A national civil protection agency equips volunteer rescue crews to scout valleys, shorelines and fire edges.
We invite designs for a 7.5-inch long-range quadcopter, flown by first-person view.

1. Quantity: 2,000 a year.
2. Ready to fly, with propellers and antennas on but without pack and action camera, it fits a vehicle drawer 530 x 470 mm and 130 mm high.
3. It weighs no more than 700 g without pack and action camera.
4. It flies on our packs: six lithium cells, 22.2 V nominal, 25.2 V full, up to 0.7 kg, with an XT60 plug. Loaded, it cruises for 0.4 hours on 330 W.
5. Full thrust is 96 N for short bursts, for gusts and steep pull-outs.
6. It carries our action camera: 0.16 kg, two prongs 3 mm thick and 3 mm apart, rounded to 15 mm, on an M5 bolt. Its lens sits 15 mm ahead of that bolt.
7. The pilot's own camera is set by hand anywhere from level to 30 degrees up. No propeller shows within a view 110 degrees wide from either camera.
8. Control is at 868/915 MHz and video at 5.8 GHz, with two of our 100 mm RP-SMA antennas. Both links reach 3 km over open ground. The aircraft reports its satellite position.
9. A crew can change a broken arm in the field with one hex key and no soldering.
10. The USB sockets for set-up and for recordings are reached with the aircraft closed.
11. It lands on grass and gravel. Electronics and wiring are shielded at the sides from stalks and stones, and still get the cooling air they need.

The designer's answer:

**What the aircraft must lift and bear**

I plan for 631 g empty. With a 0.7 kg pack and the 0.16 kg camera that makes 1.49 kg, or 14.6 N.
- Hover: 3.65 N a rotor.
- Full thrust: 24 N a rotor, 96 N in all, 6.6 times the loaded weight. This sizes the arms.
- The pack then presses on its deck with 0.7 x 9.81 x 6.6 = 45 N; I allow 46 N.

**1. Keep the propellers out of the picture**

The action camera decides the layout, as its lens lies further back than the pilot's.
- A square layout with a 342 mm motor diagonal leaves it a view of only 101 degrees between the front propellers.
- I keep that diagonal but set the front motors 281 mm apart, the rear ones 247 mm, and the two rows 217 mm apart. The view becomes 127 degrees.
- Front and rear propeller tips pass 28 mm apart. The tail stays 13 mm clear of the discs.

**2. Pack on top**

A pack underneath would need legs longer than the pack is tall. On top, 13 mm feet keep the lowest screw heads 8 mm above flat ground. The straps pass under the top plate through notches in the side panels.

**3. Four loose arms between plates**

A one-piece cross would have to be replaced whole after one broken arm. Here each 6 mm arm lies between a 3 mm bottom plate and a 2.5 mm clamp plate, held by three screws from below. The motor comes off with four more and stays on its wires, which pull out of a slit channel.

Clamped through the soft feet alone, the motor screws would lose tension, and a motor could work loose in flight. Four aluminium sleeves in each foot, as long as its pad is thick, therefore take the clamping force. The screws are set with threadlocker as well.

- Arm stress at the outer bolt hole: 24 N x 98.8 mm / 60 mm3 = 40 MPa. Phenolic laminate breaks in bending at about 100 MPa. At the hole's edge the stress is up to about double, so fatigue has to be worked out and tested.
- Top plate, taken as a strip with the pack's load at mid-span: 46 N x 62 mm / 4 / 25 mm3 = 29 MPa.

Phenolic laminate insulates, lets radio through and routs cleanly. Carbon laminate is about seven times stiffer, but it conducts and shades antennas. The price of phenolic is bend: 24 x 93³ / (3 x 7,000 x 216) = 4 mm at full thrust. With 58 g of motor and propeller at its tip, an arm swings at 50 Hz at most, which the flight controller may excite. This is the design's greatest risk.

**4. Direct drive**

- At 7.1 mN m an ampere, the 2806.5 motor gives 0.14 N m lasting at 20 A and 0.32 N m at 45 A.
- I estimate 0.32 N m for 24 N at 22,000 rpm. Torque follows thrust, so hover takes 0.32 x 3.65 / 24 = 0.05 N m.
- At 1,350 rpm a volt, 22,000 rpm uses 16.3 V of the pack's 22.2 V.
- Two 4 x 12 x 4 ball bearings carry each rotor. A flanged M5 lock nut holds the propeller.

The three-bladed propellers are polycarbonate, two of each hand. I estimate 525 N of pull on each blade's 31 mm2 root, 17 MPa on average, against a yield of 60. A spin test must confirm it.

**5. Boards that live on moving air**

The speed controller and flight controller stack on 30.5 mm centres. The stack takes 27 of the 30 mm between the decks.
- With two 1.4 milliohm switches conducting for each motor, the speed controller's switches lose 4 x 20² x 0.0028 = 4.5 W at lasting torque and 23 W at 45 A. With warm switches and the current shunts I estimate 7 and 36 W.
- It has no heatsink. Each side panel has two scoops open forward beside it and three outlets further back.
- The 9 W video unit sits behind the stack under a finned heatsink.
- Each side panel ends in a flap at front and rear. Without them, gaps of some 10 mm would let in stalks and stones, and the rear ones would bare the battery leads. The flaps leave slits of at most 1.3 mm.

**6. A nose that holds the camera's angle**

Four M2 screws clamp the camera between stiff polycarbonate cheeks. The lower pair runs in curved slots, whose ends stop it at 0 and 35 degrees. The nose is itself clamped between the decks. A ridge on each soft front panel presses it up against the top plate.

**7. Plug, sky and antennas at the back**

The tail holds the battery plug, the satellite receiver and both video antennas, which rise at 52 and 15.5 degrees. Windows in its sides would let in stalks and stones, so they have only slots 2 mm wide. The control dipole lies crosswise through the front panels, well away from them.

**8. Wires**

- Three 1.8 mm wires run along each arm in a channel, then under the side panel's end wall.
- Two 12 AWG battery leads run under the top plate to the speed controller, with a 1,000 uF capacitor on the same lands.
- The satellite receiver's plug fits no other socket.

**Making 2,000 a year**

- Plates and arms: routed from sheet. The 0.8 mm corners in the holes need a cutter of 1.6 mm or less. A left arm is a right one turned over.
- Standoffs, washers, foot sleeves and press nuts: turned aluminium, anodised.
- Nose and propellers: moulded polycarbonate.
- Panels, feet and camera base: moulded TPU, which gives in a knock.
- Tail: sintered nylon, as its pockets face three ways.
- Wire channel and heatsink: cut from profile.
- Boards: made and populated to our layout. Motors, camera, video unit, radios and fasteners are bought.

**Assembly**

1. Fix the stack screws in the bottom plate. Lay on the arms and clamps with their press nuts; add bolts and standoffs.
2. Press the sleeves into the feet. Fit motors, feet and wire channels.
3. Fit the speed controller, capacitor, flight controller and video unit, then the receiver, dipole and buzzer.
4. Join nose, camera, front panels and front standoffs on the bench. Lower them on as one unit.
5. Stand the loaded tail on its posts. Connect its leads with the deck open, then lower the side panels.
6. Slide the top plate under the tail's lugs with its nose raised 2 degrees, and lay it down. For service it comes off alone the same way.
7. Screw the top plate down, then add the camera base and antennas. Fit the propellers last, after a powered test.

**Check against the brief**

1. 2,000 a year: the processes suit it; not costed.
2. Drawer: met, 472 x 414 x 111 mm over propeller circles and antennas, within 530 x 470 x 130.
3. Mass: not shown. The planned 631 g is under a tenth below 700 g; a complete aircraft must be weighed.
4. Pack: met, XT60 plug and parts rated for 25.2 V or more. Cruise: to be tested. Ideal hover power is 106 W; at 60% propeller and 80% drive efficiency it is 220 W, plus about 15 W for electronics. That leaves some 95 W for forward flight. At 330 W for 0.4 hours the pack must also hold 132 Wh, or 189 Wh/kg; the agency must state whether its packs hold that and give the current under 5.
5. Thrust: to be tested. It draws 4 x 0.32 x 2,304 / (0.8 x 22.2) = 166 A. The plug is rated for 60 A, so bursts must last only seconds, and the pack must be able to give them. The flight controller must therefore be set to cut the current back by itself to what plug, motors and speed controller can all carry lastingly, which isn't done yet. A heat test in still air must give the time after which it does so, before release.
6. Action camera: met, with 3.2 mm gaps for its prongs. The soft 3 mm prong between them fits without play.
7. Tilt: met, 0 to 35 degrees. View: met, 127 degrees from the action camera and over 145 from the pilot's, against 110 asked.
8. Antennas and position: met. Bands: met but for 868 MHz, as the control dipole is tuned for 915 MHz; one that suits both must be chosen. Reach: to be tested.
9. Arm change: met, seven screws and one 2 mm key.
10. USB: met, one socket on each side.
11. Landing: not shown. Stones over 8 mm reach the screw heads, grass over some 40 mm the propellers; the foot height must be worked out and tested. Shielding: missed at the wire passages, the USB openings and the strap notches, which are up to 5 mm high; all stay open. So do the front panels' slots and windows, up to 3.8 mm wide, and the nose's 4 mm slots; they need mesh. Soft covers that let wires, plugs and straps through and stay on in flight have to be worked out before release, and both the heat test and the cooling test must be run with them and the mesh on. Cooling: to be tested.

**Weak spots**

- Arm stiffness must pass a vibration test before flight release. If it fails, the same outlines are cut in carbon laminate.
- The speed controller can't bear high current for long in still air.
- Motors and vents are open, so this is no aircraft for rain; the agency must say whether it needs one.
- The dipole stands some 50 mm out on each side and can catch in grass; a higher or yielding mount must be worked out.
- Moulding scatter can leave the nose about 0.1 mm loose on its posts until the deck screws are tight.

The model still lacks the mesh and the soft covers over the wire passages, the USB openings and the strap notches.

design.py (build123d, millimetres) builds the pieces and their assembly, and ends with product, the parts list, where each made piece names the folder of its shop programs. Its other words: bodies: what moves as one, the first standing still; joins: how the copies of a body hold; joints: a tree, each at 0 in the pose drawn; holds_by: the pair that keeps a setting, or hand, or load; stops: copies that meet at the end of a range; cables: drawn only; order: each copy with the way it comes from, and how far; show: about six seconds of the product at work; carries: the load of its use; yearly: how many are made in a year; spec: the ratings, loads, sizes and flows of such a product; turn: leaves its place by turning; drives: what moves each axis; tools: tool points with their payload; balances: it walks, flies, swims or balances. Part 1 of 2:

FILE: design.py
"""7.5 inch long-range FPV quadcopter. x to its right, y forward, z up; the feet stand on z = 0."""
import math
from functools import cache

from build123d import *


# ---------------------------------------------------------------- decks and axes
FOOT_H = 13
BOTTOM_T, ARM_T, CLAMP_T, TOP_T = 3, 6, 2.5, 2.5
DECK_GAP = 30
FLOOR = FOOT_H  # upper face of the bottom plate, underside of the arms
BELLY = FLOOR - BOTTOM_T
ARM_TOP = FLOOR + ARM_T
CLAMP_TOP = ARM_TOP + CLAMP_T
CEILING = FLOOR + DECK_GAP
DECK = CEILING + TOP_T
MOTOR_Y, FRONT_X, REAR_X = 108.7, 140.5, 123.5
FRONT_MOTOR, REAR_MOTOR = (FRONT_X, MOTOR_Y), (REAR_X, -MOTOR_Y)
FRONT_SWEEP, REAR_SWEEP = 12.5, -30
FRONT_REACH, REAR_REACH = 98.8, 97.3  # motor axis to the outer arm bolt
BLADE_ANGLES = {"front left": 171, "front right": 8, "rear right": -20, "rear left": -38}

M3_CLEAR, M2_CLEAR, M16_CLEAR = 3.2, 2.2, 1.8
NOSE_POST, SHOULDER_POST, FRONT_POST = (15.8, 135.5), (22.5, 94.4), (9.7, 80.4)
WAIST_POST, REAR_POST, TAIL_POST = (21, 18.3), (10, -43), (15.3, -60.8)
MOUNT_BOLT = (NOSE_POST[0], 110.4)
LONG_POSTS = [NOSE_POST, WAIST_POST]
FRONT_POSTS, REAR_POSTS = [SHOULDER_POST, FRONT_POST], [REAR_POST, TAIL_POST]
SUNK_POSTS = [SHOULDER_POST, FRONT_POST, WAIST_POST, REAR_POST]
POST_D, POST_THREAD, POST_EDGE, TAP_DRILL = 5, 7, 0.3, 2.5
CORNER_R = 1.6
HEX_AF, HEX_R = 6.2, 0.8
TOP_HEX_PITCH, BOTTOM_HEX_PITCH = 11.7, 11.3
TOP_HEX_ROWS = [(94.3, 3), (73.7, 3), (63.7, 2), (53.7, 3), (41.2, 3), (28.7, 3), (16.2, 3), (6.2, 2), (-3.8, 3), (-13.8, 2), (-23.8, 3), (-33.8, 2), (-43.8, 1)]
BOTTOM_HEX_ROWS = [(67.5, 2), (52.7, 3), (38, 2), (18.3, 2), (3.5, 1), (-11.3, 2), (-26, 1)]
PLATE_NOSE = [(8, 137.8), (10.5, 140.2), (17, 140.2), (20, 136.5)]
TOP_OUTLINE = [*PLATE_NOSE, (23.4, 121), (23.4, 102), (26.5, 99), (26.5, 88), (23.4, 84.5), (23.4, 74.5), (21.2, 72), (21.2, 28), (24.8, 24),
               (24.8, 13.5), (21.2, 10), (21.2, -34), (24, -36.8), (24, -48), (19.5, -52.5), (19.5, -62.5), (17, -65), (11, -65), (8, -60.5)]
TOP_DIAMOND = [(2.6, 121.5), (2.8, 113), (7.8, 108.5), (7.6, 117)]
FRONT_WING = [(23, 100.8), (49, 92.8), (50.8, 84.3), (21.2, 72.8)]
REAR_WING = [(21.2, -38.5), (46.8, -58), (42.5, -66.3), (27, -62.3), (17, -68), (12.5, -68)]
BOTTOM_OUTLINE = [*PLATE_NOSE, (23, 121), *FRONT_WING, (21.2, 25), (24.5, 21.5), (24.5, 15), (21.2, 11.5), (21.2, -8), (19, -10.5), (19, -24.5),
                  (21.2, -27), *REAR_WING, (10.5, -65)]
BOTTOM_WINDOWS = [[(0, 130.5), (-5.3, 114.5), (0, 111.5), (5.3, 114.5)], [(0, -44.5), (-5.5, -58), (0, -60.8), (5.5, -58)],
                  [(3.5, 107.5), (-3.5, 107.5), (-6.5, 104.5), (-6.5, 97), (-3.5, 94), (3.5, 94), (6.5, 97), (6.5, 104.5)]]
FRONT_CLAMP = [(7, 88), (18, 98.4), (25, 98.4), (31, 93.8), (48.5, 92.4), (50.2, 84.6), (21.2, 76.1), (14, 74.5)]
REAR_CLAMP = [(14, -37.5), *REAR_WING, (9, -55), (4, -49)]
PAD_LOBE_R, PAD_CENTRE_HOLE, ARM_SPLIT = 4.6, 7, 0.1
ARM_PAD = [(-21, 6), (-13, 7.5), (-8.5, 11.6), (-3.5, 11.6), (0, 10), (4, 11.6), (12, 12.8), (20.8, 14.2), (21.8, 12.2), (15, 4.5), (10.5, 0)]  # along the arm, to its left
FRONT_ROOT = [(58, 96.6), (40, 94), (25, 98.4), (18, 98.4), (7, 88), (ARM_SPLIT, 88), (ARM_SPLIT, 74.5), (14, 74.5), (21.2, 76.1)]
REAR_ROOT = [(52, -60.5), (21.2, -38.5), (14, -37.5), (ARM_SPLIT, -37.5), (ARM_SPLIT, -46), (4, -49), (9, -55), (12.5, -68), (17, -68), (27, -62.3), (34, -64)]
SUNK_HEAD_D = 5.7
RED_WASHER_D, RED_WASHER_H, RED_EDGE, LEAD_IN = 8, 2.2, 0.4, 0.3
RED_NUT_D, RED_NUT_H, RED_NUT_SHANK, RED_NUT_SEAT, RED_NUT_GRIP = 7, 1.3, 2.4, 4.5, 0.1
CHANNEL_W, CHANNEL_H, CHANNEL_WALL, CHANNEL_SLIT, CHANNEL_L, CHANNEL_GAP = 9.4, 4.6, 0.9, 0.8, 63, 19.5
FOOT_PAD, FOOT_LOBE_R, FOOT_DOME_R, FOOT_WALL = 3, 3.8, 7.7, 3.2
FOOT_SLEEVE_SEAT, FOOT_SLEEVE_GRIP = 4.5, 0.1  # the screw heads reach past the sleeves and hold the foot too

# ---------------------------------------------------------------- motor 2806.5, heights above its mounting face
MOTOR_PCD, MOTOR_LEG = 19, 3.4
STATOR_D, STATOR_H, STATOR_Z, TEETH, POLES = 28, 6.5, 6.7, 12, 14
TUBE_D, TUBE_TOP = 14, 14.5
BEARING_ID, BEARING_OD, BEARING_W, BEARING_Z = 4, 12, 4, 2.5  # 604ZZ
AIR_GAP, MAGNET_T, MAGNET_H, MAGNET_SPAN = 0.2, 1.5, 7.5, 21
BELL_D, RING_Z, RING_TOP, SPOKES = 33.5, 4.8, 15, 6
RIM_NOTCH_W, RIM_NOTCH_Z = 2.8, 14.2
SEAT_D, SEAT_Z, SHAFT_D, SHAFT_TOP = 13, 18.5, 5, 33

# ---------------------------------------------------------------- propeller 7.5 x 3.7 x 3
PROP_D, PROP_PITCH, BLADES = 190.5, 94, 3
HUB_D, HUB_H, HUB_BORE, ROOT_BLEND = 13.6, 7, 5.05, 1.2  # bore reamed for the M5 shaft
BLADE_STEEPEST, BLADE_TWIST, BLADE_CENTROID = 0.42, 0.04, 0.47  # greatest slope; slope gained a mm out of the hub; share of the chord
BLADE_EDGE, SECTION_POINTS = 0.3, 28  # thickness of the rounded trailing edge
BLADE_BODY, BLADE_TAPER = 1.3, 1  # a blade keeps this thickness to within 2 mm of its edges, so that it fills
# radius, trailing edge, leading edge, thickness, fullness of the root, camber
BLADE_ROWS = [(3.4, -4.5, 4.4, 4.2, 1.2, 0), (7.5, -4.9, 4.9, 4, 0.8, 0), (13, -5.5, 6.5, 3.3, 0.3, 0.4), (22, -6.6, 8.3, 2.4, 0, 0.7), (34, -7.2, 9.2, 1.9, 0, 0.7),
              (46, -7.2, 9.4, 1.7, 0, 0.6), (58, -6.4, 8.8, 1.6, 0, 0.5), (70, -5.2, 7.8, 1.5, 0, 0.4), (82, -3.8, 6.5, 1.45, 0, 0.3), (PROP_D / 2 + 1, -2.2, 5, 1.4, 0, 0.2)]
TIP_R = (1.8, 3.5)

# ---------------------------------------------------------------- nose and camera
CAMERA_W, CAMERA_H, CAMERA_BACK, CAMERA_FRONT, LENS_D, LENS_FRONT = 20, 19.5, 11.5, 1.5, 17.4, 8.3
CAMERA_PIVOT, CAMERA_SCREWS = (159.8, 33), 5.7
CAMERA_TILT, CAMERA_LOW, CAMERA_HIGH = 18, 0, 35
NOSE_BACK, CHEEK = 140.6, 2
NOSE_SIDE = [(NOSE_BACK, BELLY), (143, BELLY), (165, 12.8), (171.3, 20.5), (170.5, 34), (167.2, 42.8), (160.5, 45.9), (NOSE_BACK, 46.2)]
NOSE_PLAN = [(18.7, NOSE_BACK), (13.2, 165), (11.6, 172)]
NOSE_ROOM = [(138, 11.6), (164, 14.6), (169.4, 21.2), (168.6, 33.6), (165.6, 41.3), (160, 44), (138, 44.4)]
NOSE_RECESS = [(143.5, 15.3), (162.5, 17.2), (167.6, 23), (166.6, 33.5), (163.8, 39.6), (158.5, 42), (143.5, 41.5)]
RECESS_PLAN = [(CAMERA_W / 2 + CHEEK, 175), (CAMERA_W / 2 + CHEEK, 151), (18.4, 143.5), (22, 143.5), (22, 175)]
NOSE_SLOTS = [21.4, 28, 34.6]
LENS_WINDOW = (19.2, 18.5, 47, 7)  # width, lower and upper edge, corner radius
RIDGE_TOP, RIDGE_FRONT, VENT_THROAT = 49, 155, 152
VENT_OPENING, SHUT_OFF = 7.5, 4  # length of the opening in the scoop's floor; its edges lean this far, as core and cavity shut on each other there
EYE_R, EYE_BORE, EYE_T, EYE_MOUTH, DRAFT = 3.8, POST_D + 0.2, 2.4, 0.5, 0.01
# the nose is clamped between the decks: its top lugs bear on the top plate, its lowest on a ridge on each front panel's soft eye, which they squeeze
NOSE_LUGS, SEAT_SQUEEZE = [(FLOOR + EYE_T, 18.4), (23.6, 25.8), (30.2, 32.4), (40, CEILING)], 0.3  # from, to
SEAT_RIDGE_AT, SEAT_RIDGE_W, SEAT_RIDGE_H = (1.8, 2.5), 0.8, 0.6  # its inner end, from the standoff; narrow and near the lug's root, so that it spares the lug
RIBS, RIB_D, RIB_BORE = 3, 1.2, POST_D - 0.03  # crush ribs in the lugs grip the standoffs, lightly, as polycarbonate cracks under a steady 14 MPa

# ---------------------------------------------------------------- side panels
PANEL_WALL = 1.6
FRONT_PANEL_PLAN = [(18.9, 140.4), (25.3, 134), (27.3, 123.5), (27.6, 97), (26.4, 92.4), (22.5, 90.2)]
FRONT_PANEL_EDGE = [(23.2, FLOOR), (27.7, 17), (27.7, 40.6), (24.4, 45)]
FRONT_SLOT_ROWS, FRONT_SLOT_H, FRONT_SLOTS = [19.6, 25.9, 32.2, 38.5], 3.3, [(129.3, 7), (113.4, 18)]  # middle, length
FRONT_PANEL_WINDOW = [(139.2, 20.8), (135.4, 22.5), (135.4, 35), (139.2, 36.8)]
FRONT_PANEL_STEP, FRONT_EYE = 98.8, 37.2
SIDE_PANEL_PLAN = [(FRONT_POST[0], 85.7), (23.5, 73), (26, 70), (26, 24), (25.3, 22.5), (25.3, 14.5), (22.5, 11), (22.5, -38.2), (REAR_POST[0], -48)]
SIDE_SLOT_ROWS, SIDE_SLOT = [19.2, 23.9, 28.6, 33.3], (49.7, 9.6, 2.2)
INTAKES, INTAKE_SPAN, INTAKE_RISE = [31.8, 59.4], (17.2, 35.2), 2.6
GILLS, GILL_SPAN, GILL_RISE = [10, -7, -24], (21.5, 38.6), 2
SCOOP_RAMP, SCOOP_MOUTH, SCOOP_HIP = 7.2, 3.2, 2.4
CORNER_INTAKE = [(70.2, 17.6), (71.5, 16.6), (71.5, 34), (70.2, 32)]
WAIST_PAD = (25.8, 14.9, 22.1, 27.5)  # outer face, from, to, lower edge
END_VENTS, END_VENT_ROWS, END_VENT_H = [(78, 7), (-42.1, 6)], [33, 37], 1.8  # middle, length
STRAP_NOTCHES = [(69.5, 30, 37.8), (11.5, -32, 39.6)]  # from, to, sill
USB_NOTCH = (-2.8, -24, 20.7)
WIRE_DOOR = 27.5  # the end walls stop here, above the motor wires
END_FLAPS = [[(10, 83.9), (21.8, 88.1), (21.8, 89.7), (10, 85.4)], [(9.8, -46.5), (11.4, -46.5), (13.4, -56.2), (11.8, -56.2)]]  # towards the front panel and the tail

# ---------------------------------------------------------------- action camera base
MOUNT_T = 2.5
MOUNT_OUTLINE = [(8.5, 138), (11, 140.2), (18, 140.2), (20.4, 137), (22.3, 122), (20.4, 107.5), (18, 105.8), (12.5, 105.8), (9.5, 108.5)]
FORK_AT, FORK_R, FORK_HALF, FORK_MID, FORK_GAP, FORK_BOLT = (130, 55.8), 6.3, 8.8, 3, 3.2, 5.2  # three-prong action camera fork for an M5 bolt
PEDESTAL_H, NUT_POCKET, NUT_POCKET_AF, MOUNT_EDGE = 2.4, 2, 8.2, 0.4

# ---------------------------------------------------------------- tail
TAIL_WALL, TAIL_LUG, SLEEVE_D = 1.8, 4.5, 7.4
TAIL_PLAY = 0.4  # above the sleeves, so that the top plate seats on its standoffs
DECK_HINGE, DECK_SWING = -63, 2  # the top plate goes in under the lugs with its nose raised this far, about the back of the last standoffs
PLUG_AT, PLUG_SLOPE = (-77.6, 56.3), 41
SLOPE_AT, SLOPE = (-105.2, 27.3), 38
TIP_AT, TIP_SLOPE = (-111.3, 14.6), 74.5
GPS_ALONG, GPS_SINK, GPS_W, GPS_H = 17, 0.5, 20, 6.5
GPS_RELIEF, GPS_LIP, GPS_NOTCH = 1, 10, (8, 2.2)
PLUG_SCREWS, PLUG_W, PLUG_H, PLUG_PINS = 20.5, 15.8, 8.2, 7.2  # XT60 panel plug
PLUS = -1  # the side of the XT60's square end, which is its plus pole; the red lead and the speed controller's plus land lie on it too
SMA_HOLE, SMA_THREAD, SMA_AF, SMA_WALL = 6.7, 6.35, 8, 2  # RP-SMA bulkhead socket, 1/4-36; its 6.5 panel hole is 0.2 wider for sintering
SMA_BARREL, SMA_WASHER, SMA_NUT = 10, 0.5, 1.8  # 5.7 of the barrel stays free beyond the panel nut; the interface asks 5.54
SMA_BORE, SMA_MATE, SMA_REACH = 4.6, 1.9, 3.4  # the mating faces meet this deep in the barrel, and the antenna's nut reaches this far past them
SMA_WELL, SMA_SINKS = 11, (3.4, 2.3)  # the panel nuts lie in wells, upper and lower
TAIL_PLAN = [(19.8, -63), (18, -82), (14.6, -99.8), (7.4, -107.8), (7, -116)]
TAIL_FACE = [13.3, 13.3, 14.2, 16, 12, 4.5]  # half the width of the back between its bevels, from the top down
TAIL_GILLS = [(-68.8, 30), (-74.3, 31.5), (-79.8, 33)]
ANTENNA_L, STEM_D, CAP_D, CAP_H, COUPLING_DEPTH = 100, 3.4, 16.6, 12.5, 5.6

# ---------------------------------------------------------------- electronics
STACK_Y, STACK_PITCH, GROMMET_HOLE = 48.7, 30.5, 4  # 30.5 mm M3 board stack
BOARD_T, GROMMET_H, GROMMET_D, SPACER_H, M3_NUT_H = 1.6, 8, 6, 4, 2.4
ESC_SEAT = FLOOR + M3_NUT_H
FC_SEAT = ESC_SEAT + GROMMET_H + SPACER_H
ESC_Z, FC_Z = ESC_SEAT + (GROMMET_H - BOARD_T) / 2, FC_SEAT + (GROMMET_H - BOARD_T) / 2
ESC_W, ESC_L, ESC_TAB, FC_W = 44, 43, (22, 5.5), 38
PHASE_X, PHASE_PITCH, BATTERY_PAD = 20.2, 3.9, (5.5, -23.8)  # solder pads on the speed controller
VIDEO_SOCKET, GPS_SOCKET, RECEIVER_SOCKET, BUZZER_SOCKET = -5, 6, -4, 5  # x of the flight controller's sockets
USB_Y = 1  # its USB-C socket, forward of the board's middle
BAY_Y, BAY_PATTERNS = -12, [(20, M2_CLEAR), (25.5, M16_CLEAR), (30.5, M3_CLEAR)]
VIDEO_X, VIDEO_SIZE, VIDEO_PITCH = -4, (32.5, 30.5, 14.5), 25.5
PAD_T, SINK_W, SINK_L, SINK_BASE, SINK_H, FINS, FIN_T, FIN_PITCH = 0.5, 30, 30, 2, 5.5, 7, 1.2, 3.3
CAPACITOR_Y, CAPACITOR_D, CAPACITOR_L, CAPACITOR_LEGS = 12, 12.5, 16, 5  # its legs point straight at the battery lands
DIPOLE_Y, DIPOLE_Z, DIPOLE_L, DIPOLE_D = 129, 15.8, 158, 1.7
RECEIVER_AT, RECEIVER_SIZE = (0, 111), (12, 19, 3.5)
BUZZER_AT, BUZZER_D, BUZZER_H = (13, 115), 9, 5.5


# ================================================================ sketch helpers
def both(points):
    """Each place and its mirror image."""
    return [(side * x, y) for x, y in points for side in (-1, 1)]


def whole(half):
    """The closed outline of which half is the right side."""
    return [*half, *[(-x, y) for x, y in reversed(half) if x]]


def turned(point, angle, about=(0, 0)):
    c, s = math.cos(math.radians(angle)), math.sin(math.radians(angle))
    return (about[0] + point[0] * c - point[1] * s, about[1] + point[0] * s + point[1] * c)


def square(pitch, x=0, y=0):
    return [(x + i * pitch / 2, y + j * pitch / 2) for i in (-1, 1) for j in (-1, 1)]


def hex_places(rows, pitch):
    return [((k - (count - 1) / 2) * pitch, y) for y, count in rows for k in range(count)]


def outline(points, radius=0, grow=0):
    """A polygon, grown or shrunk; its corners are all rounded to the given radius."""
    area = sum(a[0] * b[1] - a[1] * b[0] for a, b in zip(points, [*points[1:], points[0]]))
    with BuildSketch() as sketch:
        Polygon(*(points if area > 0 else points[::-1]), align=None)
        if grow:
            offset(amount=grow, kind=Kind.INTERSECTION)
        if radius:
            fillet(sketch.vertices(), radius)
    return sketch.sketch


def slot(at, length, width, angle=0):
    with BuildSketch() as sketch:
        with Locations(at):
            SlotOverall(length, width, rotation=angle)
    return sketch.sketch


def disc(at, diameter):
    with BuildSketch() as sketch:
        with Locations(at):
            Circle(diameter / 2)
    return sketch.sketch


def up(sketch, z0, z1, mode=Mode.ADD):
    """Extrudes a plan (x, y) from z0 to z1."""
    return extrude(Plane.XY.offset(z0) * sketch, amount=z1 - z0, dir=(0, 0, 1), mode=mode)


def across(sketch, x0, x1, mode=Mode.ADD):
    """Extrudes a side view (y, z) from x0 to x1."""
    return extrude(Plane.YZ.offset(x0) * sketch, amount=x1 - x0, dir=(1, 0, 0), mode=mode)


def along(sketch, y0, y1, mode=Mode.ADD):
    """Extrudes a front view (x, z) from y0 to y1."""
    return extrude(Plane.XZ.offset(-y0) * sketch, amount=y1 - y0, dir=(0, 1, 0), mode=mode)


def spin(profile, mode=Mode.ADD):
    """Revolves (radius, z) about the z axis."""
    return revolve(Plane.XZ * outline(profile), Axis.Z, mode=mode)


def box(x0, x1, y0, y1, z0, z1, mode=Mode.ADD):
    return up(outline([(x0, y0), (x1, y0), (x1, y1), (x0, y1)]), z0, z1, mode)


def tube(bore, diameter, z0, z1, mode=Mode.ADD):
    return spin([(bore / 2, z0), (diameter / 2, z0), (diameter / 2, z1), (bore / 2, z1)], mode)


def hexagon(across_flats, radius=0, rotation=0):
    return outline([turned((across_flats / math.sqrt(3), 0), rotation + 60 * k) for k in range(6)], radius)


CUT, KEEP = Mode.SUBTRACT, Mode.INTERSECT
FRONT_BOLT = turned((-FRONT_REACH, 0), FRONT_SWEEP, FRONT_MOTOR)
REAR_BOLT = turned((-REAR_REACH, 0), REAR_SWEEP, REAR_MOTOR)
STACK = square(STACK_PITCH, y=STACK_Y)
VIDEO_SCREWS = square(VIDEO_PITCH, VIDEO_X, BAY_Y)
MOTOR_SCREWS = [turned((MOTOR_PCD / 2, 0), 45 + 90 * k) for k in range(4)]


def drill(places, diameter):
    with Locations(*places):
        Cylinder(diameter / 2, 4 * ARM_T, mode=CUT)


def make_bottom_plate():
    with BuildPart() as plate:
        with BuildSketch():
            add(outline(whole(BOTTOM_OUTLINE), CORNER_R))
            for window in BOTTOM_WINDOWS:
                add(outline(window, HEX_R), mode=CUT)
            with Locations(*hex_places(BOTTOM_HEX_ROWS, BOTTOM_HEX_PITCH)):
                add(hexagon(HEX_AF, HEX_R, 30), mode=CUT)
        extrude(amount=BOTTOM_T)
        drill(both([*LONG_POSTS, *FRONT_POSTS, *REAR_POSTS, FRONT_BOLT, REAR_BOLT]) + STACK, M3_CLEAR)
        for pitch, diameter in BAY_PATTERNS:  # holes for other video units, where the fitted one's own leave room
            drill([p for p in square(pitch, y=BAY_Y) if min(math.dist(p, q) for q in VIDEO_SCREWS) > diameter / 2 + 1.6], diameter)
        drill(VIDEO_SCREWS, M16_CLEAR)
    return plate.part


def make_top_plate():
    with BuildPart() as plate:
        with BuildSketch():
            add(outline(whole(TOP_OUTLINE), CORNER_R))
            for side in (-1, 1):
                add(outline([(side * x, y) for x, y in TOP_DIAMOND], HEX_R), mode=CUT)
            with Locations(*hex_places(TOP_HEX_ROWS, TOP_HEX_PITCH)):
                add(hexagon(HEX_AF, HEX_R, 30), mode=CUT)
        extrude(amount=TOP_T)
        drill(both([NOSE_POST, TAIL_POST]), M3_CLEAR)
        drill(both([MOUNT_BOLT]), RED_NUT_SEAT)
        with Locations(*[(x, y, TOP_T) for x, y in both(SUNK_POSTS)]):
            CounterSinkHole(M3_CLEAR / 2, SUNK_HEAD_D / 2, counter_sink_angle=90)
    return plate.part


def clamp(half, posts, bolt):
    with BuildPart() as plate:
        up(outline(whole(half), CORNER_R), 0, CLAMP_T)
        drill(both(posts), M3_CLEAR)
        drill(both([bolt]), RED_NUT_SEAT)
    return plate.part


def make_front_clamp():
    return clamp(FRONT_CLAMP, FRONT_POSTS, FRONT_BOLT)


def make_rear_clamp():
    return clamp(REAR_CLAMP, REAR_POSTS, REAR_BOLT)


def arm(motor, sweep, root, bolts):
    """The motor's axis is the origin and +x points outward. The two roots butt on the centre line."""
    on_arm = lambda p: turned((p[0] - motor[0], p[1] - motor[1]), -sweep)
    with BuildPart() as part:
        with BuildSketch() as plan:
            add(outline([*ARM_PAD, *[(x, -y) for x, y in reversed(ARM_PAD) if y], *[on_arm(p) for p in reversed(root)]]))
            horns = plan.vertices().filter_by(lambda v: v.X > 20)
            fillet(horns, 0.8)
            fillet(plan.vertices().filter_by(lambda v: -22 < v.X < 16), PAD_LOBE_R)
            fillet(plan.vertices().filter_by(lambda v: v.X < -30), CORNER_R)
        extrude(amount=ARM_T)
        drill([(0, 0)], PAD_CENTRE_HOLE)
        drill(MOTOR_SCREWS + [on_arm(p) for p in bolts], M3_CLEAR)
    return part.part


def make_front_arm():
    return arm(FRONT_MOTOR, FRONT_SWEEP, FRONT_ROOT, [FRONT_BOLT, *FRONT_POSTS])


def make_rear_arm():
    return arm(REAR_MOTOR, REAR_SWEEP, REAR_ROOT, [REAR_BOLT, *REAR_POSTS])


def standoff(length):
    with BuildPart() as post:
        tube(TAP_DRILL, POST_D, 0, length)
        chamfer(post.edges().filter_by(GeomType.CIRCLE).group_by(SortBy.RADIUS)[-1], POST_EDGE)
        tube(0, 3, 0, POST_THREAD, CUT)  # M3
        tube(0, 3, length - POST_THREAD, length, CUT)
    return post.part


def make_long_standoff():
    return standoff(DECK_GAP)


def make_short_standoff():
    return standoff(CEILING - CLAMP_TOP)


def make_red_washer():
    with BuildPart() as washer:
        tube(0, RED_WASHER_D, 0, RED_WASHER_H)
        chamfer(washer.edges().sort_by(Axis.Z)[-1], RED_EDGE)
        with Locations((0, 0, RED_WASHER_H)):
            CounterSinkHole(M3_CLEAR / 2, SUNK_HEAD_D / 2, counter_sink_angle=90)
    return washer.part


def make_red_nut():
    """The flange lies on z = 0; the shank is knurled and pressed into the plate."""
    with BuildPart() as nut:
        tube(3, RED_NUT_D, 0, RED_NUT_H)  # M3
        tube(3, RED_NUT_SEAT + RED_NUT_GRIP, -RED_NUT_SHANK, 0)
        rims = nut.edges().filter_by(GeomType.CIRCLE).group_by(Axis.Z)
        chamfer(rims[-1].sort_by(SortBy.RADIUS)[-1], RED_EDGE)
        chamfer(rims[0].sort_by(SortBy.RADIUS)[-1], LEAD_IN)
    return nut.part


def channel_section():
    """The wires are pressed in through the slit along one side."""
    w, h, t = CHANNEL_W / 2, CHANNEL_H, CHANNEL_WALL
    return [(-w, 0), (w, 0), (w, t), (-w + t, t), (-w + t, h - t - 0.3), (-w + t + 0.3, h - t), (w - t - 0.3, h - t), (w - t, h - t - 0.3), (w - t, t + CHANNEL_SLIT),
            (w, t + CHANNEL_SLIT), (w, h - 0.8), (w - 0.8, h), (-w + 0.8, h), (-w, h - 0.8)]


def make_wire_channel():
    with BuildPart() as channel:
        across(outline(channel_section()), -CHANNEL_L / 2, CHANNEL_L / 2)
    return channel.part


def foot_hollow():
    r, centre = FOOT_DOME_R - FOOT_WALL, FOOT_DOME_R - FOOT_H
    with BuildPart() as hollow:
        spin([(0, 0), (r + 0.15, 0), (r, centre), (0, centre)])
        with Locations((0, 0, centre)):
            Sphere(r)
    return hollow.part


def make_foot():
    """A hollow dome on a four-lobed pad, which lies against the arm at z = 0."""
    centre = FOOT_DOME_R - FOOT_H
    with BuildPart() as foot:
        with BuildSketch() as pad:
            Circle(FOOT_DOME_R + 1)
            for angle in (45, 135):
                SlotCenterToCenter(MOTOR_PCD, 2 * FOOT_LOBE_R, rotation=angle)
            fillet(pad.vertices().filter_by(lambda v: math.hypot(v.X, v.Y) < MOTOR_PCD / 2), 2)
        extrude(amount=-FOOT_PAD)
        with BuildSketch(Plane.XZ):
            with BuildLine():
                Polyline((FOOT_DOME_R, centre), (FOOT_DOME_R + 0.1, -FOOT_PAD), (0, -FOOT_PAD), (0, -FOOT_H))
                RadiusArc((0, -FOOT_H), (FOOT_DOME_R, centre), -FOOT_DOME_R)
            make_face()
        revolve(axis=Axis.Z)
        add(foot_hollow(), mode=CUT)
        with Locations(*[(x, y, -FOOT_PAD) for x, y in MOTOR_SCREWS]):  # room for the screw heads
            Cone(3.3, 3.05, FOOT_H, align=(Align.CENTER, Align.CENTER, Align.MAX), mode=CUT)
        drill(MOTOR_SCREWS, FOOT_SLEEVE_SEAT)
    return foot.part


def make_foot_sleeve():
    """Pressed into the foot's pad, it takes the clamping force of a motor screw."""
    with BuildPart() as sleeve:
        tube(M3_CLEAR, FOOT_SLEEVE_SEAT + FOOT_SLEEVE_GRIP, 0, FOOT_PAD)
    return sleeve.part


# ================================================================ propellers
def chord_line(row, y):
    """Its height above the middle of the hub. Every section has its centroid at that level, so that the blade's own pull doesn't bend it."""
    radius, trailing, leading, _, _, camber = row
    slope = min(PROP_PITCH / (2 * math.pi * radius), BLADE_STEEPEST, BLADE_TWIST * radius)
    return (y - leading + BLADE_CENTROID * (leading - trailing)) * slope - 0.7 * camber


def blade_section(row):
    """A cambered aerofoil with a round nose and a thin trailing edge."""
    radius, trailing, leading, thickness, fullness, camber = row
    points = []
    for k in range(SECTION_POINTS):
        angle = 2 * math.pi * (k / SECTION_POINTS - 0.25)
        sine, share = math.sin(angle), (1 - math.cos(angle)) / 2
        y = leading + (trailing - leading) * share
        inboard = (leading - trailing) * sine * abs(sine) / 4  # from the nearer edge
        half = BLADE_EDGE / 2 * math.tanh(8 * sine) + (BLADE_BODY - BLADE_EDGE) / 2 * math.tanh(inboard / BLADE_TAPER)
        half += sine * (fullness + 0.77 * (thickness - BLADE_BODY - 1.75 * fullness) * (1 - share))
        points.append((y, chord_line(row, y) + 4 * camber * share * (1 - share) + half))
    with BuildSketch(Plane.YZ.offset(radius)) as section:
        with BuildLine():
            add(Edge.make_spline(points, periodic=True, parameters=list(range(SECTION_POINTS + 1))))
        make_face()
    return section.sketch


@cache
def make_propeller_ccw():
    """Turns anticlockwise seen from above; the origin is the middle of the hub."""
    tip, trailing, leading, *_ = BLADE_ROWS[-1]
    with BuildPart() as blade:
        loft([blade_section(row) for row in BLADE_ROWS])
        with BuildSketch(Plane.XY.offset(-HUB_H)) as waste:  # the tip is raked, and rounded at both corners
            corners = [(PROP_D / 2 + 0.2, trailing - 0.1), (PROP_D / 2 - 1.1, leading - 0.9)]
            add(outline([(tip - 9, trailing - 2.6), (tip + 2, trailing - 3), (tip + 2, 12), (tip - 14, 12), (tip - 14, leading + 3.4), *corners[::-1]]))
            for corner, radius in zip(corners, TIP_R):
                fillet(waste.vertices().sort_by_distance((*corner, 0))[0], radius)
        extrude(amount=2 * HUB_H, mode=CUT)
    with BuildPart() as propeller:
        Cone(HUB_D / 2 - 0.08, HUB_D / 2, HUB_H, rotation=(0, 0, 180))
        with PolarLocations(0, BLADES):
            add(blade.part)
        fillet(propeller.edges(Select.NEW), ROOT_BLEND)
        Hole(HUB_BORE / 2)
    return propeller.part


def make_propeller_cw():
    return mirror(make_propeller_ccw(), Plane.XZ)


# ================================================================ nose and panels, in the aircraft's coordinates
def eye(post, root, z0, z1):
    """A flat lug that reaches from the points root round a standoff."""
    with BuildSketch() as lug:
        add(disc(post, 2 * EYE_R))
        add(outline([(post[0], post[1] + EYE_R), *root, (post[0], post[1] - EYE_R)]))
    return up(lug.sketch, z0, z1)


def eye_pin(post, face, way):
    """The room for a standoff that enters a row of eyes at the height face, from above (way 1) or below (-1), through a countersunk mouth."""
    r = EYE_BORE / 2
    with BuildPart() as pin:
        spin([(x, face + way * z) for x, z in [(0, -DECK_GAP - 2), (r, -DECK_GAP - 2), (r, -1.5 * EYE_MOUTH), (r + EYE_MOUTH, 0), (r + EYE_MOUTH, 50), (0, 50)]])
    return Pos(*post) * pin.part


def drafted(plane, points, radius, start, end, grow):
    """A prism between two offsets of the plane that is wider by grow at its end."""
    with BuildPart() as prism:
        loft([plane.offset(start) * outline(points, radius), plane.offset(end) * outline(points, radius and radius + grow, grow)], ruled=True)
    return prism.part


@cache
def nose_room():
    """The cheeks close on the camera at its screws."""
    cheek = lambda y: CAMERA_W / 2 + DRAFT * (CAMERA_PIVOT[0] + 4 - y)
    with BuildPart() as room:
        across(outline(NOSE_ROOM), -20, 20)
        up(outline(whole([(17, 138), (16.5, 142.8), (cheek(150.3), 150.3), (cheek(172), 172)])), 0, 50, KEEP)
        add(drafted(Plane.XZ, whole([(5.9, DECK - 3), (4.4, RIDGE_TOP - 1.6)]), 0, -VENT_THROAT, -138, 0.2))  # duct under the brow
        add(drafted(Plane.XZ, whole([(4.3, DECK - 3), (4.1, DECK + 0.6)]), 0, 1 - VENT_THROAT - VENT_OPENING, 1 - VENT_THROAT, VENT_OPENING * math.tan(math.radians(SHUT_OFF))))
    return room.part


def nose_recess(side):
    with BuildPart() as recess:
        add(drafted(Plane.YZ, NOSE_RECESS, 1.5, side * 11, side * 23, 0.4))
        up(outline([(side * x, y) for x, y in RECESS_PLAN]), 0, 50, KEEP)
    return recess.part


def nose_slots():
    with BuildSketch() as slots:
        with Locations(*[(146.9, z) for z in NOSE_SLOTS]):
            RectangleRounded(5, 4, 1.3)
    return slots.sketch


def camera_slot():
    """The lower camera screw runs in this slot; its ends are the stops."""
    with BuildSketch() as sketch:
        SlotArc(CenterArc(CAMERA_PIVOT, CAMERA_SCREWS, CAMERA_LOW - 90, CAMERA_HIGH - CAMERA_LOW, mode=Mode.PRIVATE), M2_CLEAR)
        add(disc(CAMERA_PIVOT, M2_CLEAR - 0.1))
    return sketch.sketch


@cache
def nose_skin():
    with BuildPart() as skin:
        with BuildSketch(Plane.YZ.offset(-20)) as side:
            add(outline(NOSE_SIDE))
            fillet(side.vertices().filter_by(lambda v: v.X > NOSE_BACK + 1 and v.Y > 25), 9)
            fillet(side.vertices().filter_by(lambda v: v.X > NOSE_BACK + 5 and v.Y < 22), 3)
        extrude(amount=40)
        up(outline(whole(NOSE_PLAN)), 0, 50, KEEP)
        flanks = [f for f in skin.faces().filter_by(GeomType.PLANE) if abs(f.normal_at().X) > 0.9]
        rim = [e for f in flanks for e in f.edges() if e.center().Y > NOSE_BACK + 0.1 and sum(e in g.edges() for g in flanks) == 1]
        chamfer(rim, 0.9)
        with BuildPart(mode=Mode.PRIVATE) as ridge:  # air scoop on the brow
            add(drafted(Plane.XZ, whole([(9.2, DECK - 1.5), (5.7, RIDGE_TOP)]), 0, -RIDGE_FRONT - 4, -NOSE_BACK, 0.25))
            across(outline([(NOSE_BACK, DECK - 1.5), (RIDGE_FRONT + 4, DECK - 1.5), (RIDGE_FRONT, RIDGE_TOP - 0.3), (NOSE_BACK, RIDGE_TOP)]), -10, 10, KEEP)
        add(ridge.part)
    return skin.part


@cache
def nose_pin():
    """The right row of bores, with their crush ribs; the ribs begin below the mouth."""
    with BuildPart() as pin:
        add(eye_pin(NOSE_POST, CEILING, 1))
        with BuildSketch(Plane.XY.offset(CEILING - 1.5 * EYE_MOUTH)):
            with Locations(NOSE_POST):
                with PolarLocations((RIB_BORE + RIB_D) / 2 - 0.04, RIBS, 90):
                    Circle(RIB_D / 2)
                Circle(RIB_BORE / 2, mode=CUT)
        extrude(amount=-DECK_GAP - 2, mode=CUT)
    return pin.part


@cache
def make_nose():
    width, sill, lintel, corner = LENS_WINDOW
    with BuildPart() as nose:
        add(nose_skin())
        add(nose_room(), mode=CUT)
        for side in (-1, 1):
            post = (side * NOSE_POST[0], NOSE_POST[1])
            with BuildSketch(mode=Mode.PRIVATE) as plan:
                add(disc(post, 2 * EYE_R))
                add(outline([(side * x, y) for x, y in [(NOSE_POST[0] - EYE_R, NOSE_POST[1]), (16.5, NOSE_POST[1]), (16.5, NOSE_BACK), (17.4, NOSE_BACK), (16.8, 144), (11.6, 149.5)]]))
            for z0, z1 in NOSE_LUGS:
                with BuildPart(mode=Mode.PRIVATE) as lug:  # drafted, but for the seat against the top plate
                    up(plan.sketch, z0 - 1, z1 + 1)
                    faces = [(y, z + way * DRAFT * (y - NOSE_POST[1])) for y, z, way in [(130, z0, -1), (150, z0, -1), (150, z1, 1), (130, z1, 1)]]
                    across(outline(faces if z1 < CEILING else [*faces[:3], (NOSE_BACK, z1), (130, z1)]), -25, 25, KEEP)
                add(lug.part)
            add(nose_recess(side), mode=CUT)
        add([nose_pin(), mirror(nose_pin(), Plane.YZ, mode=Mode.PRIVATE)], mode=CUT)
        across(nose_slots(), -25, 25, CUT)
        across(camera_slot(), -25, 25, CUT)
        add(drafted(Plane.XZ, whole([(width / 2, sill), (width / 2, lintel)]), corner, -162, -175, 0.2), mode=CUT)
        add(drafted(Plane.XZ, whole([(5.2, DECK + 0.55), (4.4, RIDGE_TOP - 1.6)]), 0, 0.5 - VENT_THROAT, -166, 0.3), mode=CUT)
    return nose.part


@cache
def front_panel_skin(inset=0):
    """The solid inside the right front panel's outer face, or inside a face inset from it."""
    plan = [(0, FRONT_PANEL_PLAN[0][1] + 18.9), *FRONT_PANEL_PLAN[1:-1], (0, FRONT_PANEL_PLAN[-1][1] - 12.7)]
    (x0, z0), low, high, (x3, z3) = FRONT_PANEL_EDGE
    edge = [(x0, -10), (x0, z0), low, high, (x3, z3), (x3, 70)]
    section = outline([(-30, edge[0][1]), *[(x - 1.3 * inset, z) for x, z in edge], (-30, edge[-1][1])])
    with BuildPart() as skin:
        up(outline([(-20, plan[0][1]), *plan, (-20, plan[-1][1])], grow=-inset), -10, 70)
        along(section, 60, 170, KEEP)
        add(along(section, 60, 170, Mode.PRIVATE).rotate(Axis((27.7, 121, 0), (0, 0, 1)), 9), mode=KEEP)
    return skin.part


def front_panel_pins():
    return [eye_pin(NOSE_POST, FRONT_EYE + EYE_T, 1), eye_pin(SHOULDER_POST, CLAMP_TOP + 0.2, -1)]


@cache
def make_front_panel_right():
    front, back = FRONT_PANEL_PLAN[0][1], FRONT_PANEL_PLAN[-1][1]
    seat, (ridge_x, ridge_y) = EYE_T + SEAT_SQUEEZE, (a + b for a, b in zip(NOSE_POST, SEAT_RIDGE_AT))
    with BuildPart() as panel:
        add(front_panel_skin())
        add(front_panel_skin(PANEL_WALL), mode=CUT)
        for z, thickness in ((FLOOR, seat - SEAT_RIDGE_H), (FRONT_EYE, EYE_T)):
            eye(NOSE_POST, [(19, NOSE_POST[1] + EYE_R), (23.5, NOSE_POST[1] - EYE_R)], z, z + thickness)
        box(ridge_x, 30, ridge_y - SEAT_RIDGE_W / 2, ridge_y + SEAT_RIDGE_W / 2, FLOOR, FLOOR + seat)  # the nose's seat
        add(front_panel_skin(), mode=KEEP)
        for z in (CLAMP_TOP + 0.2, CEILING - 3 - EYE_T):
            eye(SHOULDER_POST, [(26.8, SHOULDER_POST[1] + EYE_R), (25.5, 92.6)], z, z + EYE_T)
        across(outline([(front, FLOOR), (FRONT_PANEL_STEP, FLOOR), (FRONT_PANEL_STEP, CLAMP_TOP + 0.2), (back, CLAMP_TOP + 0.2), (back, CEILING), (103, CEILING),
                        (103, FRONT_PANEL_EDGE[-1][1]), (front, FRONT_PANEL_EDGE[-1][1])]), 11, 30, KEEP)
        up(outline(whole(TOP_OUTLINE), grow=0.2), CEILING, DECK, CUT)
        add(front_panel_pins(), mode=CUT)
        for z in FRONT_SLOT_ROWS:
            for y, length in FRONT_SLOTS:
                across(slot((y, z), length, FRONT_SLOT_H), 21.8, 30, CUT)
        across(outline(FRONT_PANEL_WINDOW, 0.8), 15, 30, CUT)
        across(disc((DIPOLE_Y, DIPOLE_Z), DIPOLE_D + 0.3), 18, 30, CUT)
        across(outline([(DIPOLE_Y + y, z) for y, z in whole([(DIPOLE_D / 2, DIPOLE_Z), (DIPOLE_D / 2, FLOOR + 1), (DIPOLE_D / 2 + 1, FLOOR - 1)])]), 18, 30, CUT)  # flared, to find the whip
    return panel.part


def make_front_panel_left():
    return mirror(make_front_panel_right(), Plane.YZ)


def scoops():
    """Wall, start, direction, lower and upper edge, and rise of each scoop: two open forward, three to the rear."""
    return [(SIDE_PANEL_PLAN[2][0], y, 1, *INTAKE_SPAN, INTAKE_RISE) for y in INTAKES] + [(SIDE_PANEL_PLAN[-2][0], y, -1, *GILL_SPAN, GILL_RISE) for y in GILLS]

@cache
def side_panel_skin(inset=0):
    """The solid inside the right side panel's outer face, or inside a face inset from it."""
    (x0, y0), (x1, y1), (x2, y2), (x3, y3) = *SIDE_PANEL_PLAN[:2], *SIDE_PANEL_PLAN[-2:]
    plan = [(2 * x0 - x1, 2 * y0 - y1), *SIDE_PANEL_PLAN[1:-1], (2 * x3 - x2, 2 * y3 - y2)]
    with BuildPart() as skin:
        up(outline([(-20, plan[0][1]), *plan, (-20, plan[-1][1])], grow=-inset), -10, 70)
        along(outline([(x - 1.15 * inset, z) for x, z in [(23.5, -10), (23.5, FLOOR), (26.1, 17), (32, 17), (32, -10)]]), 25.5, 75, CUT)  # bevel along the sill
        along(outline([(x - 1.15 * inset, z) for x, z in [(26.1, 35.4), (24.7, 38), (24.7, 70), (32, 70), (32, 35.4)]]), 25.5, 75, CUT)
        for wall, y, way, z0, z1, rise in scoops():
            x = wall - inset
            with BuildPart(mode=Mode.PRIVATE) as scoop:
                up(outline([(x - 0.5, y), (x, y), (x + rise, y + way * SCOOP_RAMP), (x, y + way * (SCOOP_RAMP + SCOOP_MOUTH)), (x - 0.5, y + way * (SCOOP_RAMP + SCOOP_MOUTH))]), z0, z1)
                along(outline([(x - 0.5, z0), (x, z0), (x + rise + 0.1, z0 + SCOOP_HIP), (x + rise + 0.1, z1 - SCOOP_HIP), (x, z1), (x - 0.5, z1)]), y - 12, y + 12, KEEP)
            add(scoop.part)
    return skin.part


def side_panel_pins():
    return [eye_pin(FRONT_POST, WIRE_DOOR + 1, -1), eye_pin(WAIST_POST, FLOOR + 1, -1), eye_pin(REAR_POST, WIRE_DOOR + 1, -1)]


@cache
def side_panel():
    front, back = SIDE_PANEL_PLAN[0][1], SIDE_PANEL_PLAN[-1][1]
    (a0, a1, sill_a), (b0, b1, sill_b) = STRAP_NOTCHES
    u0, u1, lintel = USB_NOTCH
    side = [(front, WIRE_DOOR), (front, CEILING), (a0 + 2, CEILING), (a0 - 1, sill_a), (a1 + 3, sill_a), (a1, CEILING), (b0, CEILING), (b0 - 2.5, sill_b), (b1 + 2.5, sill_b), (b1, CEILING),
            (back, CEILING), (back, WIRE_DOOR), (-37.9, WIRE_DOOR), (-37.9, FLOOR), (u1 - 1, FLOOR), (u1, lintel), (u0, lintel), (u0 + 1, FLOOR), (72.5, FLOOR), (72.5, WIRE_DOOR)]
    with BuildPart() as panel:
        add(side_panel_skin())
        add(side_panel_skin(PANEL_WALL), mode=CUT)
        across(outline(side), FRONT_POST[0], 32, KEEP)
        for flap in END_FLAPS:
            up(outline(flap), CLAMP_TOP + 0.2, CEILING)
        for z in (WIRE_DOOR + 1, CEILING - 1 - EYE_T):
            eye(FRONT_POST, [(11, 82.5), (18.2, FRONT_POST[1] - EYE_R)], z, z + EYE_T)
            eye(REAR_POST, [(20, REAR_POST[1] + EYE_R), (11.5, -45.2)], z, z + EYE_T)
        for z in (FLOOR + 1, CEILING - 1 - EYE_T):
            eye(WAIST_POST, [(24.6, WAIST_POST[1] + EYE_R), (24.6, WAIST_POST[1] - EYE_R)], z, z + EYE_T)
        add(side_panel_pins(), mode=CUT)
        box(WAIST_PAD[0] - 1, *WAIST_PAD, CEILING)
        across(outline(CORNER_INTAKE), 20, 32, CUT)
        for z in SIDE_SLOT_ROWS:
            across(slot((SIDE_SLOT[0], z), *SIDE_SLOT[1:]), 20, 32, CUT)
        for _, y, way, z0, z1, _ in scoops():
            near, far = y + way * (SCOOP_RAMP + 0.6), y + way * (SCOOP_RAMP + SCOOP_MOUTH - 0.5)
            across(outline([(near, z0 + SCOOP_HIP + 0.6), (far, z0 + 1.4), (far, z1 - 1.4), (near, z1 - SCOOP_HIP - 0.6)]), 19, 32, CUT)
        for z in END_VENT_ROWS:
            for y, length in END_VENTS:
                across(slot((y, z), length, END_VENT_H), 10, 30, CUT)
    return panel.part


def make_side_panel_left():
    return mirror(side_panel(), Plane.YZ)


def make_side_panel_right():
    with BuildPart() as panel:
        add(side_panel())
        across(outline([(STACK_Y + USB_Y + y, FC_Z + BOARD_T + z) for y, z in [(-6.7, -5), (6.7, -5), (6.7, 7), (-6.7, 7)]], 1), 20, 32, CUT)  # way for a USB-C plug
    return panel.part


# ================================================================ action camera base and tail
def make_camera_base():
    (y, z), top = FORK_AT, MOUNT_T + PEDESTAL_H
    z -= DECK
    with BuildPart() as base:
        up(outline(whole(MOUNT_OUTLINE), 1.5), 0, MOUNT_T)
        chamfer(base.edges().group_by(Axis.Z)[-1], MOUNT_EDGE)
        with BuildPart(mode=Mode.PRIVATE) as pedestal:
            across(outline([(137.8, MOUNT_T), (137.3, top), (114, top), (109.5, MOUNT_T)]), -12, 12)
            along(outline(whole([(FORK_HALF + 2, MOUNT_T), (FORK_HALF, top)])), 100, 140, KEEP)
        add(pedestal.part)
        with BuildPart(mode=Mode.PRIVATE) as fork:
            with BuildSketch(Plane.YZ.offset(-FORK_HALF)):
                with BuildLine():
                    Polyline((y + FORK_R, z), (y + FORK_R, top - 1), (y - FORK_R - 3.5, top - 1), (y - FORK_R - 3.5, top))
                    RadiusArc((y - FORK_R - 3.5, top), (y - FORK_R, top + 3.5), -3.5)
                    Line((y - FORK_R, top + 3.5), (y - FORK_R, z))
                    ThreePointArc((y - FORK_R, z), (y, z + FORK_R), (y + FORK_R, z))
                make_face()
            extrude(amount=2 * FORK_HALF, dir=(1, 0, 0))
            fillet(fork.edges().filter_by(lambda e: abs(e.center().X) > 1 and e.center().Z > top), MOUNT_EDGE)
        add(fork.part)
        for x in (FORK_MID / 2, -FORK_MID / 2 - FORK_GAP):
            box(x, x + FORK_GAP, y - FORK_R - 4, y + FORK_R + 1, top, 30, CUT)
            across(disc((y, z), 15.2), x, x + FORK_GAP, CUT)  # room for the camera's own prongs
        across(disc((y, z), FORK_BOLT), -12, 12, CUT)
        across(Pos(y, z) * hexagon(NUT_POCKET_AF, rotation=30), -FORK_HALF - 1, NUT_POCKET - FORK_HALF, CUT)  # pocket for an M5 nut
        drill(both([NOSE_POST, MOUNT_BOLT]), M3_CLEAR)
    return base.part


def on_slope(at, slope, down=0, out=0):
    """(y, z) of a place on one of the tail's rear faces: down the face from at, and out from it."""
    c, s = math.cos(math.radians(slope)), math.sin(math.radians(slope))
    return (at[0] - down * c - out * s, at[1] - down * s + out * c)


def facing(at, slope, down=0, out=0):
    """That place, with z out of the face and y up it."""
    return Location((0, *on_slope(at, slope, down, out)), (slope, 0, 0))


PLUG_FACE, GPS_FACE = facing(PLUG_AT, PLUG_SLOPE), facing(SLOPE_AT, SLOPE, -GPS_ALONG, -GPS_SINK)
ANTENNA_FACES = [facing(SLOPE_AT, SLOPE, 0, -SMA_SINKS[0]), facing(TIP_AT, TIP_SLOPE, 0, -SMA_SINKS[1])]
SMA_END = SMA_BARREL - SMA_WALL
ANTENNA_SEATS = [face * Pos(0, 0, SMA_END - SMA_MATE - SMA_REACH) for face in ANTENNA_FACES]


def plug_outline(grow=0):
    w, h = PLUG_W / 2, PLUG_H / 2
    return outline([(-w, -h), (w - 2.6, -h), (w, -1.5), (w, 1.5), (w - 2.6, h), (-w, h)], 0.6, grow)


@cache
def make_tail():
    brow, chin = on_slope(PLUG_AT, PLUG_SLOPE, -5.6), on_slope(PLUG_AT, PLUG_SLOPE, 5.6)
    shoulder, neck = on_slope(SLOPE_AT, SLOPE, -28.6), on_slope(SLOPE_AT, SLOPE, 5.1)
    tip, heel = on_slope(TIP_AT, TIP_SLOPE, 6.2), on_slope(TIP_AT, TIP_SLOPE, 6.2, -6)
    front, lug_top = TAIL_PLAN[0][1], DECK + TAIL_LUG
    side = [(front, CLAMP_TOP + 1), (front, DECK), (-65, lug_top), (-70.3, brow[1]), brow, chin, shoulder, neck, tip, heel, (-105, 18.5), (-101.5, 24.5), (-84, 32), (-81, 25)]
    room = [(-55, 15), (-55, CEILING), (-65.3, CEILING), (-65.3, 48.2), (-71.3, brow[1] - TAIL_WALL), on_slope(PLUG_AT, PLUG_SLOPE, -4.9, -TAIL_WALL), on_slope(PLUG_AT, PLUG_SLOPE, 4.7, -TAIL_WALL),
            on_slope(SLOPE_AT, SLOPE, -29.4, -TAIL_WALL), on_slope(SLOPE_AT, SLOPE, -8, -TAIL_WALL), on_slope(SLOPE_AT, SLOPE, -6.7, -SMA_WALL - SMA_SINKS[0]),
            on_slope(SLOPE_AT, SLOPE, 3.5, -SMA_WALL - SMA_SINKS[0]), (-100, 15)]
    lean = [(20, 0), (20, DECK), (14.8, brow[1] + 0.5)]
    edge = list(zip(TAIL_FACE, [(front, brow[1]), brow, chin, shoulder, on_slope(SLOPE_AT, SLOPE, -5), on_slope(SLOPE_AT, SLOPE, 6.5)]))

    def bevels(inset):
        """What the bevels along both edges of the back take away."""
        wedge = lambda s, w, y, z: Wire.make_polygon([(s * (w - inset + dx), y + depth * 0.7, z - depth * 0.7) for dx, depth in ((-1, -1), (6, 6), (6, -1))])
        return [Solid.make_loft([wedge(s, w, *at) for w, at in edge], ruled=True) for s in (-1, 1)]

    with BuildPart() as tail:
        across(outline(side), -21, 21)
        up(outline(whole(TAIL_PLAN)), 0, 65, KEEP)
        along(outline(whole(lean)), -120, -55, KEEP)
        add(bevels(0), mode=CUT)
        with Locations(facing(TIP_AT, TIP_SLOPE, 6.2)):  # rounded corners at the tip
            for s in (-1, 1):
                with BuildSketch(mode=Mode.PRIVATE) as corner:
                    add(outline([(s * 4.2, -1), (s * 13, -1), (s * 13, 10), (s * 7.3, 10), (s * 7.3, 3), (s * 4.2, 3)]))
                    add(disc((s * 4.2, 3), 6.2), mode=CUT)
                add(up(corner.sketch, -9, 1, Mode.PRIVATE), mode=CUT)
        with BuildPart(mode=Mode.PRIVATE) as hollow:
            across(outline(room), -21, 21)
            up(outline(whole([(TAIL_PLAN[0][0] + 0.9, -55), *TAIL_PLAN[1:]]), grow=-TAIL_WALL), 0, 65, KEEP)
            along(outline(whole(lean), grow=-TAIL_WALL), -120, -55, KEEP)
            add(bevels(TAIL_WALL), mode=CUT)
        add(hollow.part, mode=CUT)
        with BuildSketch(Plane.XY.offset(DECK)):  # lugs on the top plate
            add(outline(whole([(TAIL_POST[0], -60.3), (19, -65.3)])))
            for post in both([TAIL_POST]):
                add(disc(post, 9.2))
        extrude(amount=TAIL_LUG)
        box(-8.5, 8.5, -66, -62.5, DECK, 48, CUT)
        for s, post in zip((-1, 1), both([TAIL_POST])):
            up(disc(post, SLEEVE_D), CLAMP_TOP, CEILING)
            up(outline([(s * x, y) for x, y in [(16.5, -61), (18.6, -61), (19.6, -63), (19.4, -65), (17.4, -65)]]), CLAMP_TOP + 1, CEILING)
            up(disc(post, EYE_BORE + 0.2), CLAMP_TOP, CEILING, CUT)
            up(disc(post, M3_CLEAR + 0.2), DECK, lug_top, CUT)
            loft([Plane.XZ.offset(-y) * outline([(s * x, z - 1.5), (s * (x - 2), z - 1.5), (s * (x - 2), z + 1.5), (s * x, z + 1.5)]) for x, y, z in [(18.7, -73, 27), (10, -101.5, 15.8), (6.9, -107, 14.6)]], ruled=True)  # strut
        ramp = [turned(p, DECK_SWING, (DECK_HINGE, DECK)) for p in [(0, 0), (6, 0), (8, 1.5)]]
        across(outline([(-65.3, CEILING - TAIL_PLAY), (-65.3, DECK), *ramp, (ramp[-1][0], CEILING - TAIL_PLAY)]), -21, 21, CUT)  # slot for the top plate
        for at in TAIL_GILLS:
            across(slot(at, 7, 2, 97), -22, 22, CUT)
        for k in range(6):  # vents in the front wall
            along(slot(((k - 2.5) * 4.4, 55), 6, 1.7, 90), -71.5, -64, CUT)
        with Locations(GPS_FACE):  # pocket for the satellite receiver
            add(box(-GPS_W / 2 - 1.4, GPS_W / 2 + 1.4, -GPS_W / 2 - 1.4, GPS_W / 2 + 0.3, -GPS_H - 1.2, -1, Mode.PRIVATE))
            add(box(-GPS_W / 2 - 0.3, GPS_W / 2 + 0.3, -GPS_W / 2 - 0.3, GPS_W / 2 + 0.3, -GPS_H, 1, Mode.PRIVATE), mode=CUT)
            add(box(-5, 5, -3, GPS_W / 2 + 0.3, -GPS_H - 2, -1, Mode.PRIVATE), mode=CUT)
            with BuildSketch(mode=Mode.PRIVATE) as relief:  # the rim is cut back at the corners, which leaves a lip on each side
                RectangleRounded(GPS_W + 0.6 + 2 * GPS_RELIEF, GPS_W + 0.6 + 2 * GPS_RELIEF, 1.5)
                for angle in (0, 90):
                    Rectangle(GPS_LIP, 2 * GPS_W, rotation=angle, mode=CUT)
            add(up(relief.sketch, GPS_SINK - GPS_RELIEF, 1, Mode.PRIVATE), mode=CUT)
            add(box(-GPS_NOTCH[0] / 2, GPS_NOTCH[0] / 2, GPS_W / 2, GPS_W / 2 + 0.3 + GPS_NOTCH[1], -3, 2, Mode.PRIVATE), mode=CUT)
        with Locations(PLUG_FACE):
            add(up(plug_outline(0.25), -TAIL_WALL - 0.5, 1, Mode.PRIVATE), mode=CUT)
            for x in (-PLUG_SCREWS / 2, PLUG_SCREWS / 2):
                add(up(disc((x, 0), 2.8), -TAIL_WALL - 0.5, 1, Mode.PRIVATE), mode=CUT)
        with Locations(*ANTENNA_FACES):
            add(up(disc((0, 0), SMA_WELL + 1.4), -SMA_WALL - 2, 0, Mode.PRIVATE))
            add(up(disc((0, 0), SMA_HOLE), -SMA_WALL, 1, Mode.PRIVATE), mode=CUT)
            add(up(disc((0, 0), SMA_WELL), 0, max(SMA_SINKS) + 1, Mode.PRIVATE), mode=CUT)
            add(up(hexagon(SMA_AF + 0.4), -SMA_WALL - 7, -SMA_WALL, Mode.PRIVATE), mode=CUT)  # keeps the socket from turning
    return tail.part


# ================================================================ boards and heatsink
def board(shape):
    with BuildPart() as plate:
        up(shape, 0, BOARD_T)
        drill(square(STACK_PITCH), GROMMET_HOLE)
    return plate.part


def make_speed_controller():
    w, l, (tab_w, tab_l) = ESC_W / 2, ESC_L / 2, ESC_TAB
    return board(outline(whole([(w, l), (w, -l), (tab_w / 2, -l), (tab_w / 2, -l - tab_l)]), 2))


def make_flight_controller():
    return board(outline(square(FC_W)[:2] + square(FC_W)[:1:-1], 3))


def heatsink_section():
    fins = [p for k in range(FINS) for x in [(k - (FINS - 1) / 2) * FIN_PITCH]
            for p in [(x - FIN_T / 2, SINK_BASE), (x - FIN_T / 2, SINK_H), (x + FIN_T / 2, SINK_H), (x + FIN_T / 2, SINK_BASE)]]
    return [(SINK_W / 2, 0), (-SINK_W / 2, 0), (-SINK_W / 2, SINK_BASE), *fins, (SINK_W / 2, SINK_BASE)]


def make_heatsink():
    with BuildPart() as sink:
        along(outline(heatsink_section()), -SINK_L / 2, SINK_L / 2)
        drill(square(VIDEO_PITCH), M16_CLEAR)
    return sink.part


# ================================================================ bought: the motor, part by part
def make_motor_base():
    upper = TUBE_TOP - BEARING_W
    with BuildPart() as base:
        with BuildSketch() as legs:
            Circle(8)
            for angle in (45, 135):
                SlotCenterToCenter(MOTOR_PCD, 5.6, rotation=angle)
            fillet(legs.vertices().filter_by(lambda v: math.hypot(v.X, v.Y) < 8.5), 2.5)
        extrude(amount=MOTOR_LEG)
        tube(0, TUBE_D + 1.4, 0, STATOR_Z)
        tube(0, TUBE_D, 0, TUBE_TOP)
        spin([(0, 0), (BEARING_OD / 2, 0), (BEARING_OD / 2, BEARING_Z + BEARING_W), (5.2, BEARING_Z + BEARING_W), (5.2, upper), (BEARING_OD / 2, upper), (BEARING_OD / 2, TUBE_TOP), (0, TUBE_TOP)], CUT)
        drill(MOTOR_SCREWS, 3)
    return base.part


def make_stator_core():
    with BuildPart() as core:
        with BuildSketch():
            Circle(STATOR_D / 2)
            Circle(STATOR_D / 2 - 0.8, mode=CUT)
            with PolarLocations(STATOR_D / 2, TEETH, 180 / TEETH):
                Rectangle(3, 1.5, mode=CUT)
            with PolarLocations(10.7, TEETH):
                Rectangle(5.6, 2.2)
            Circle(8.3)
            Circle(TUBE_D / 2, mode=CUT)
        extrude(amount=STATOR_H)
    return core.part
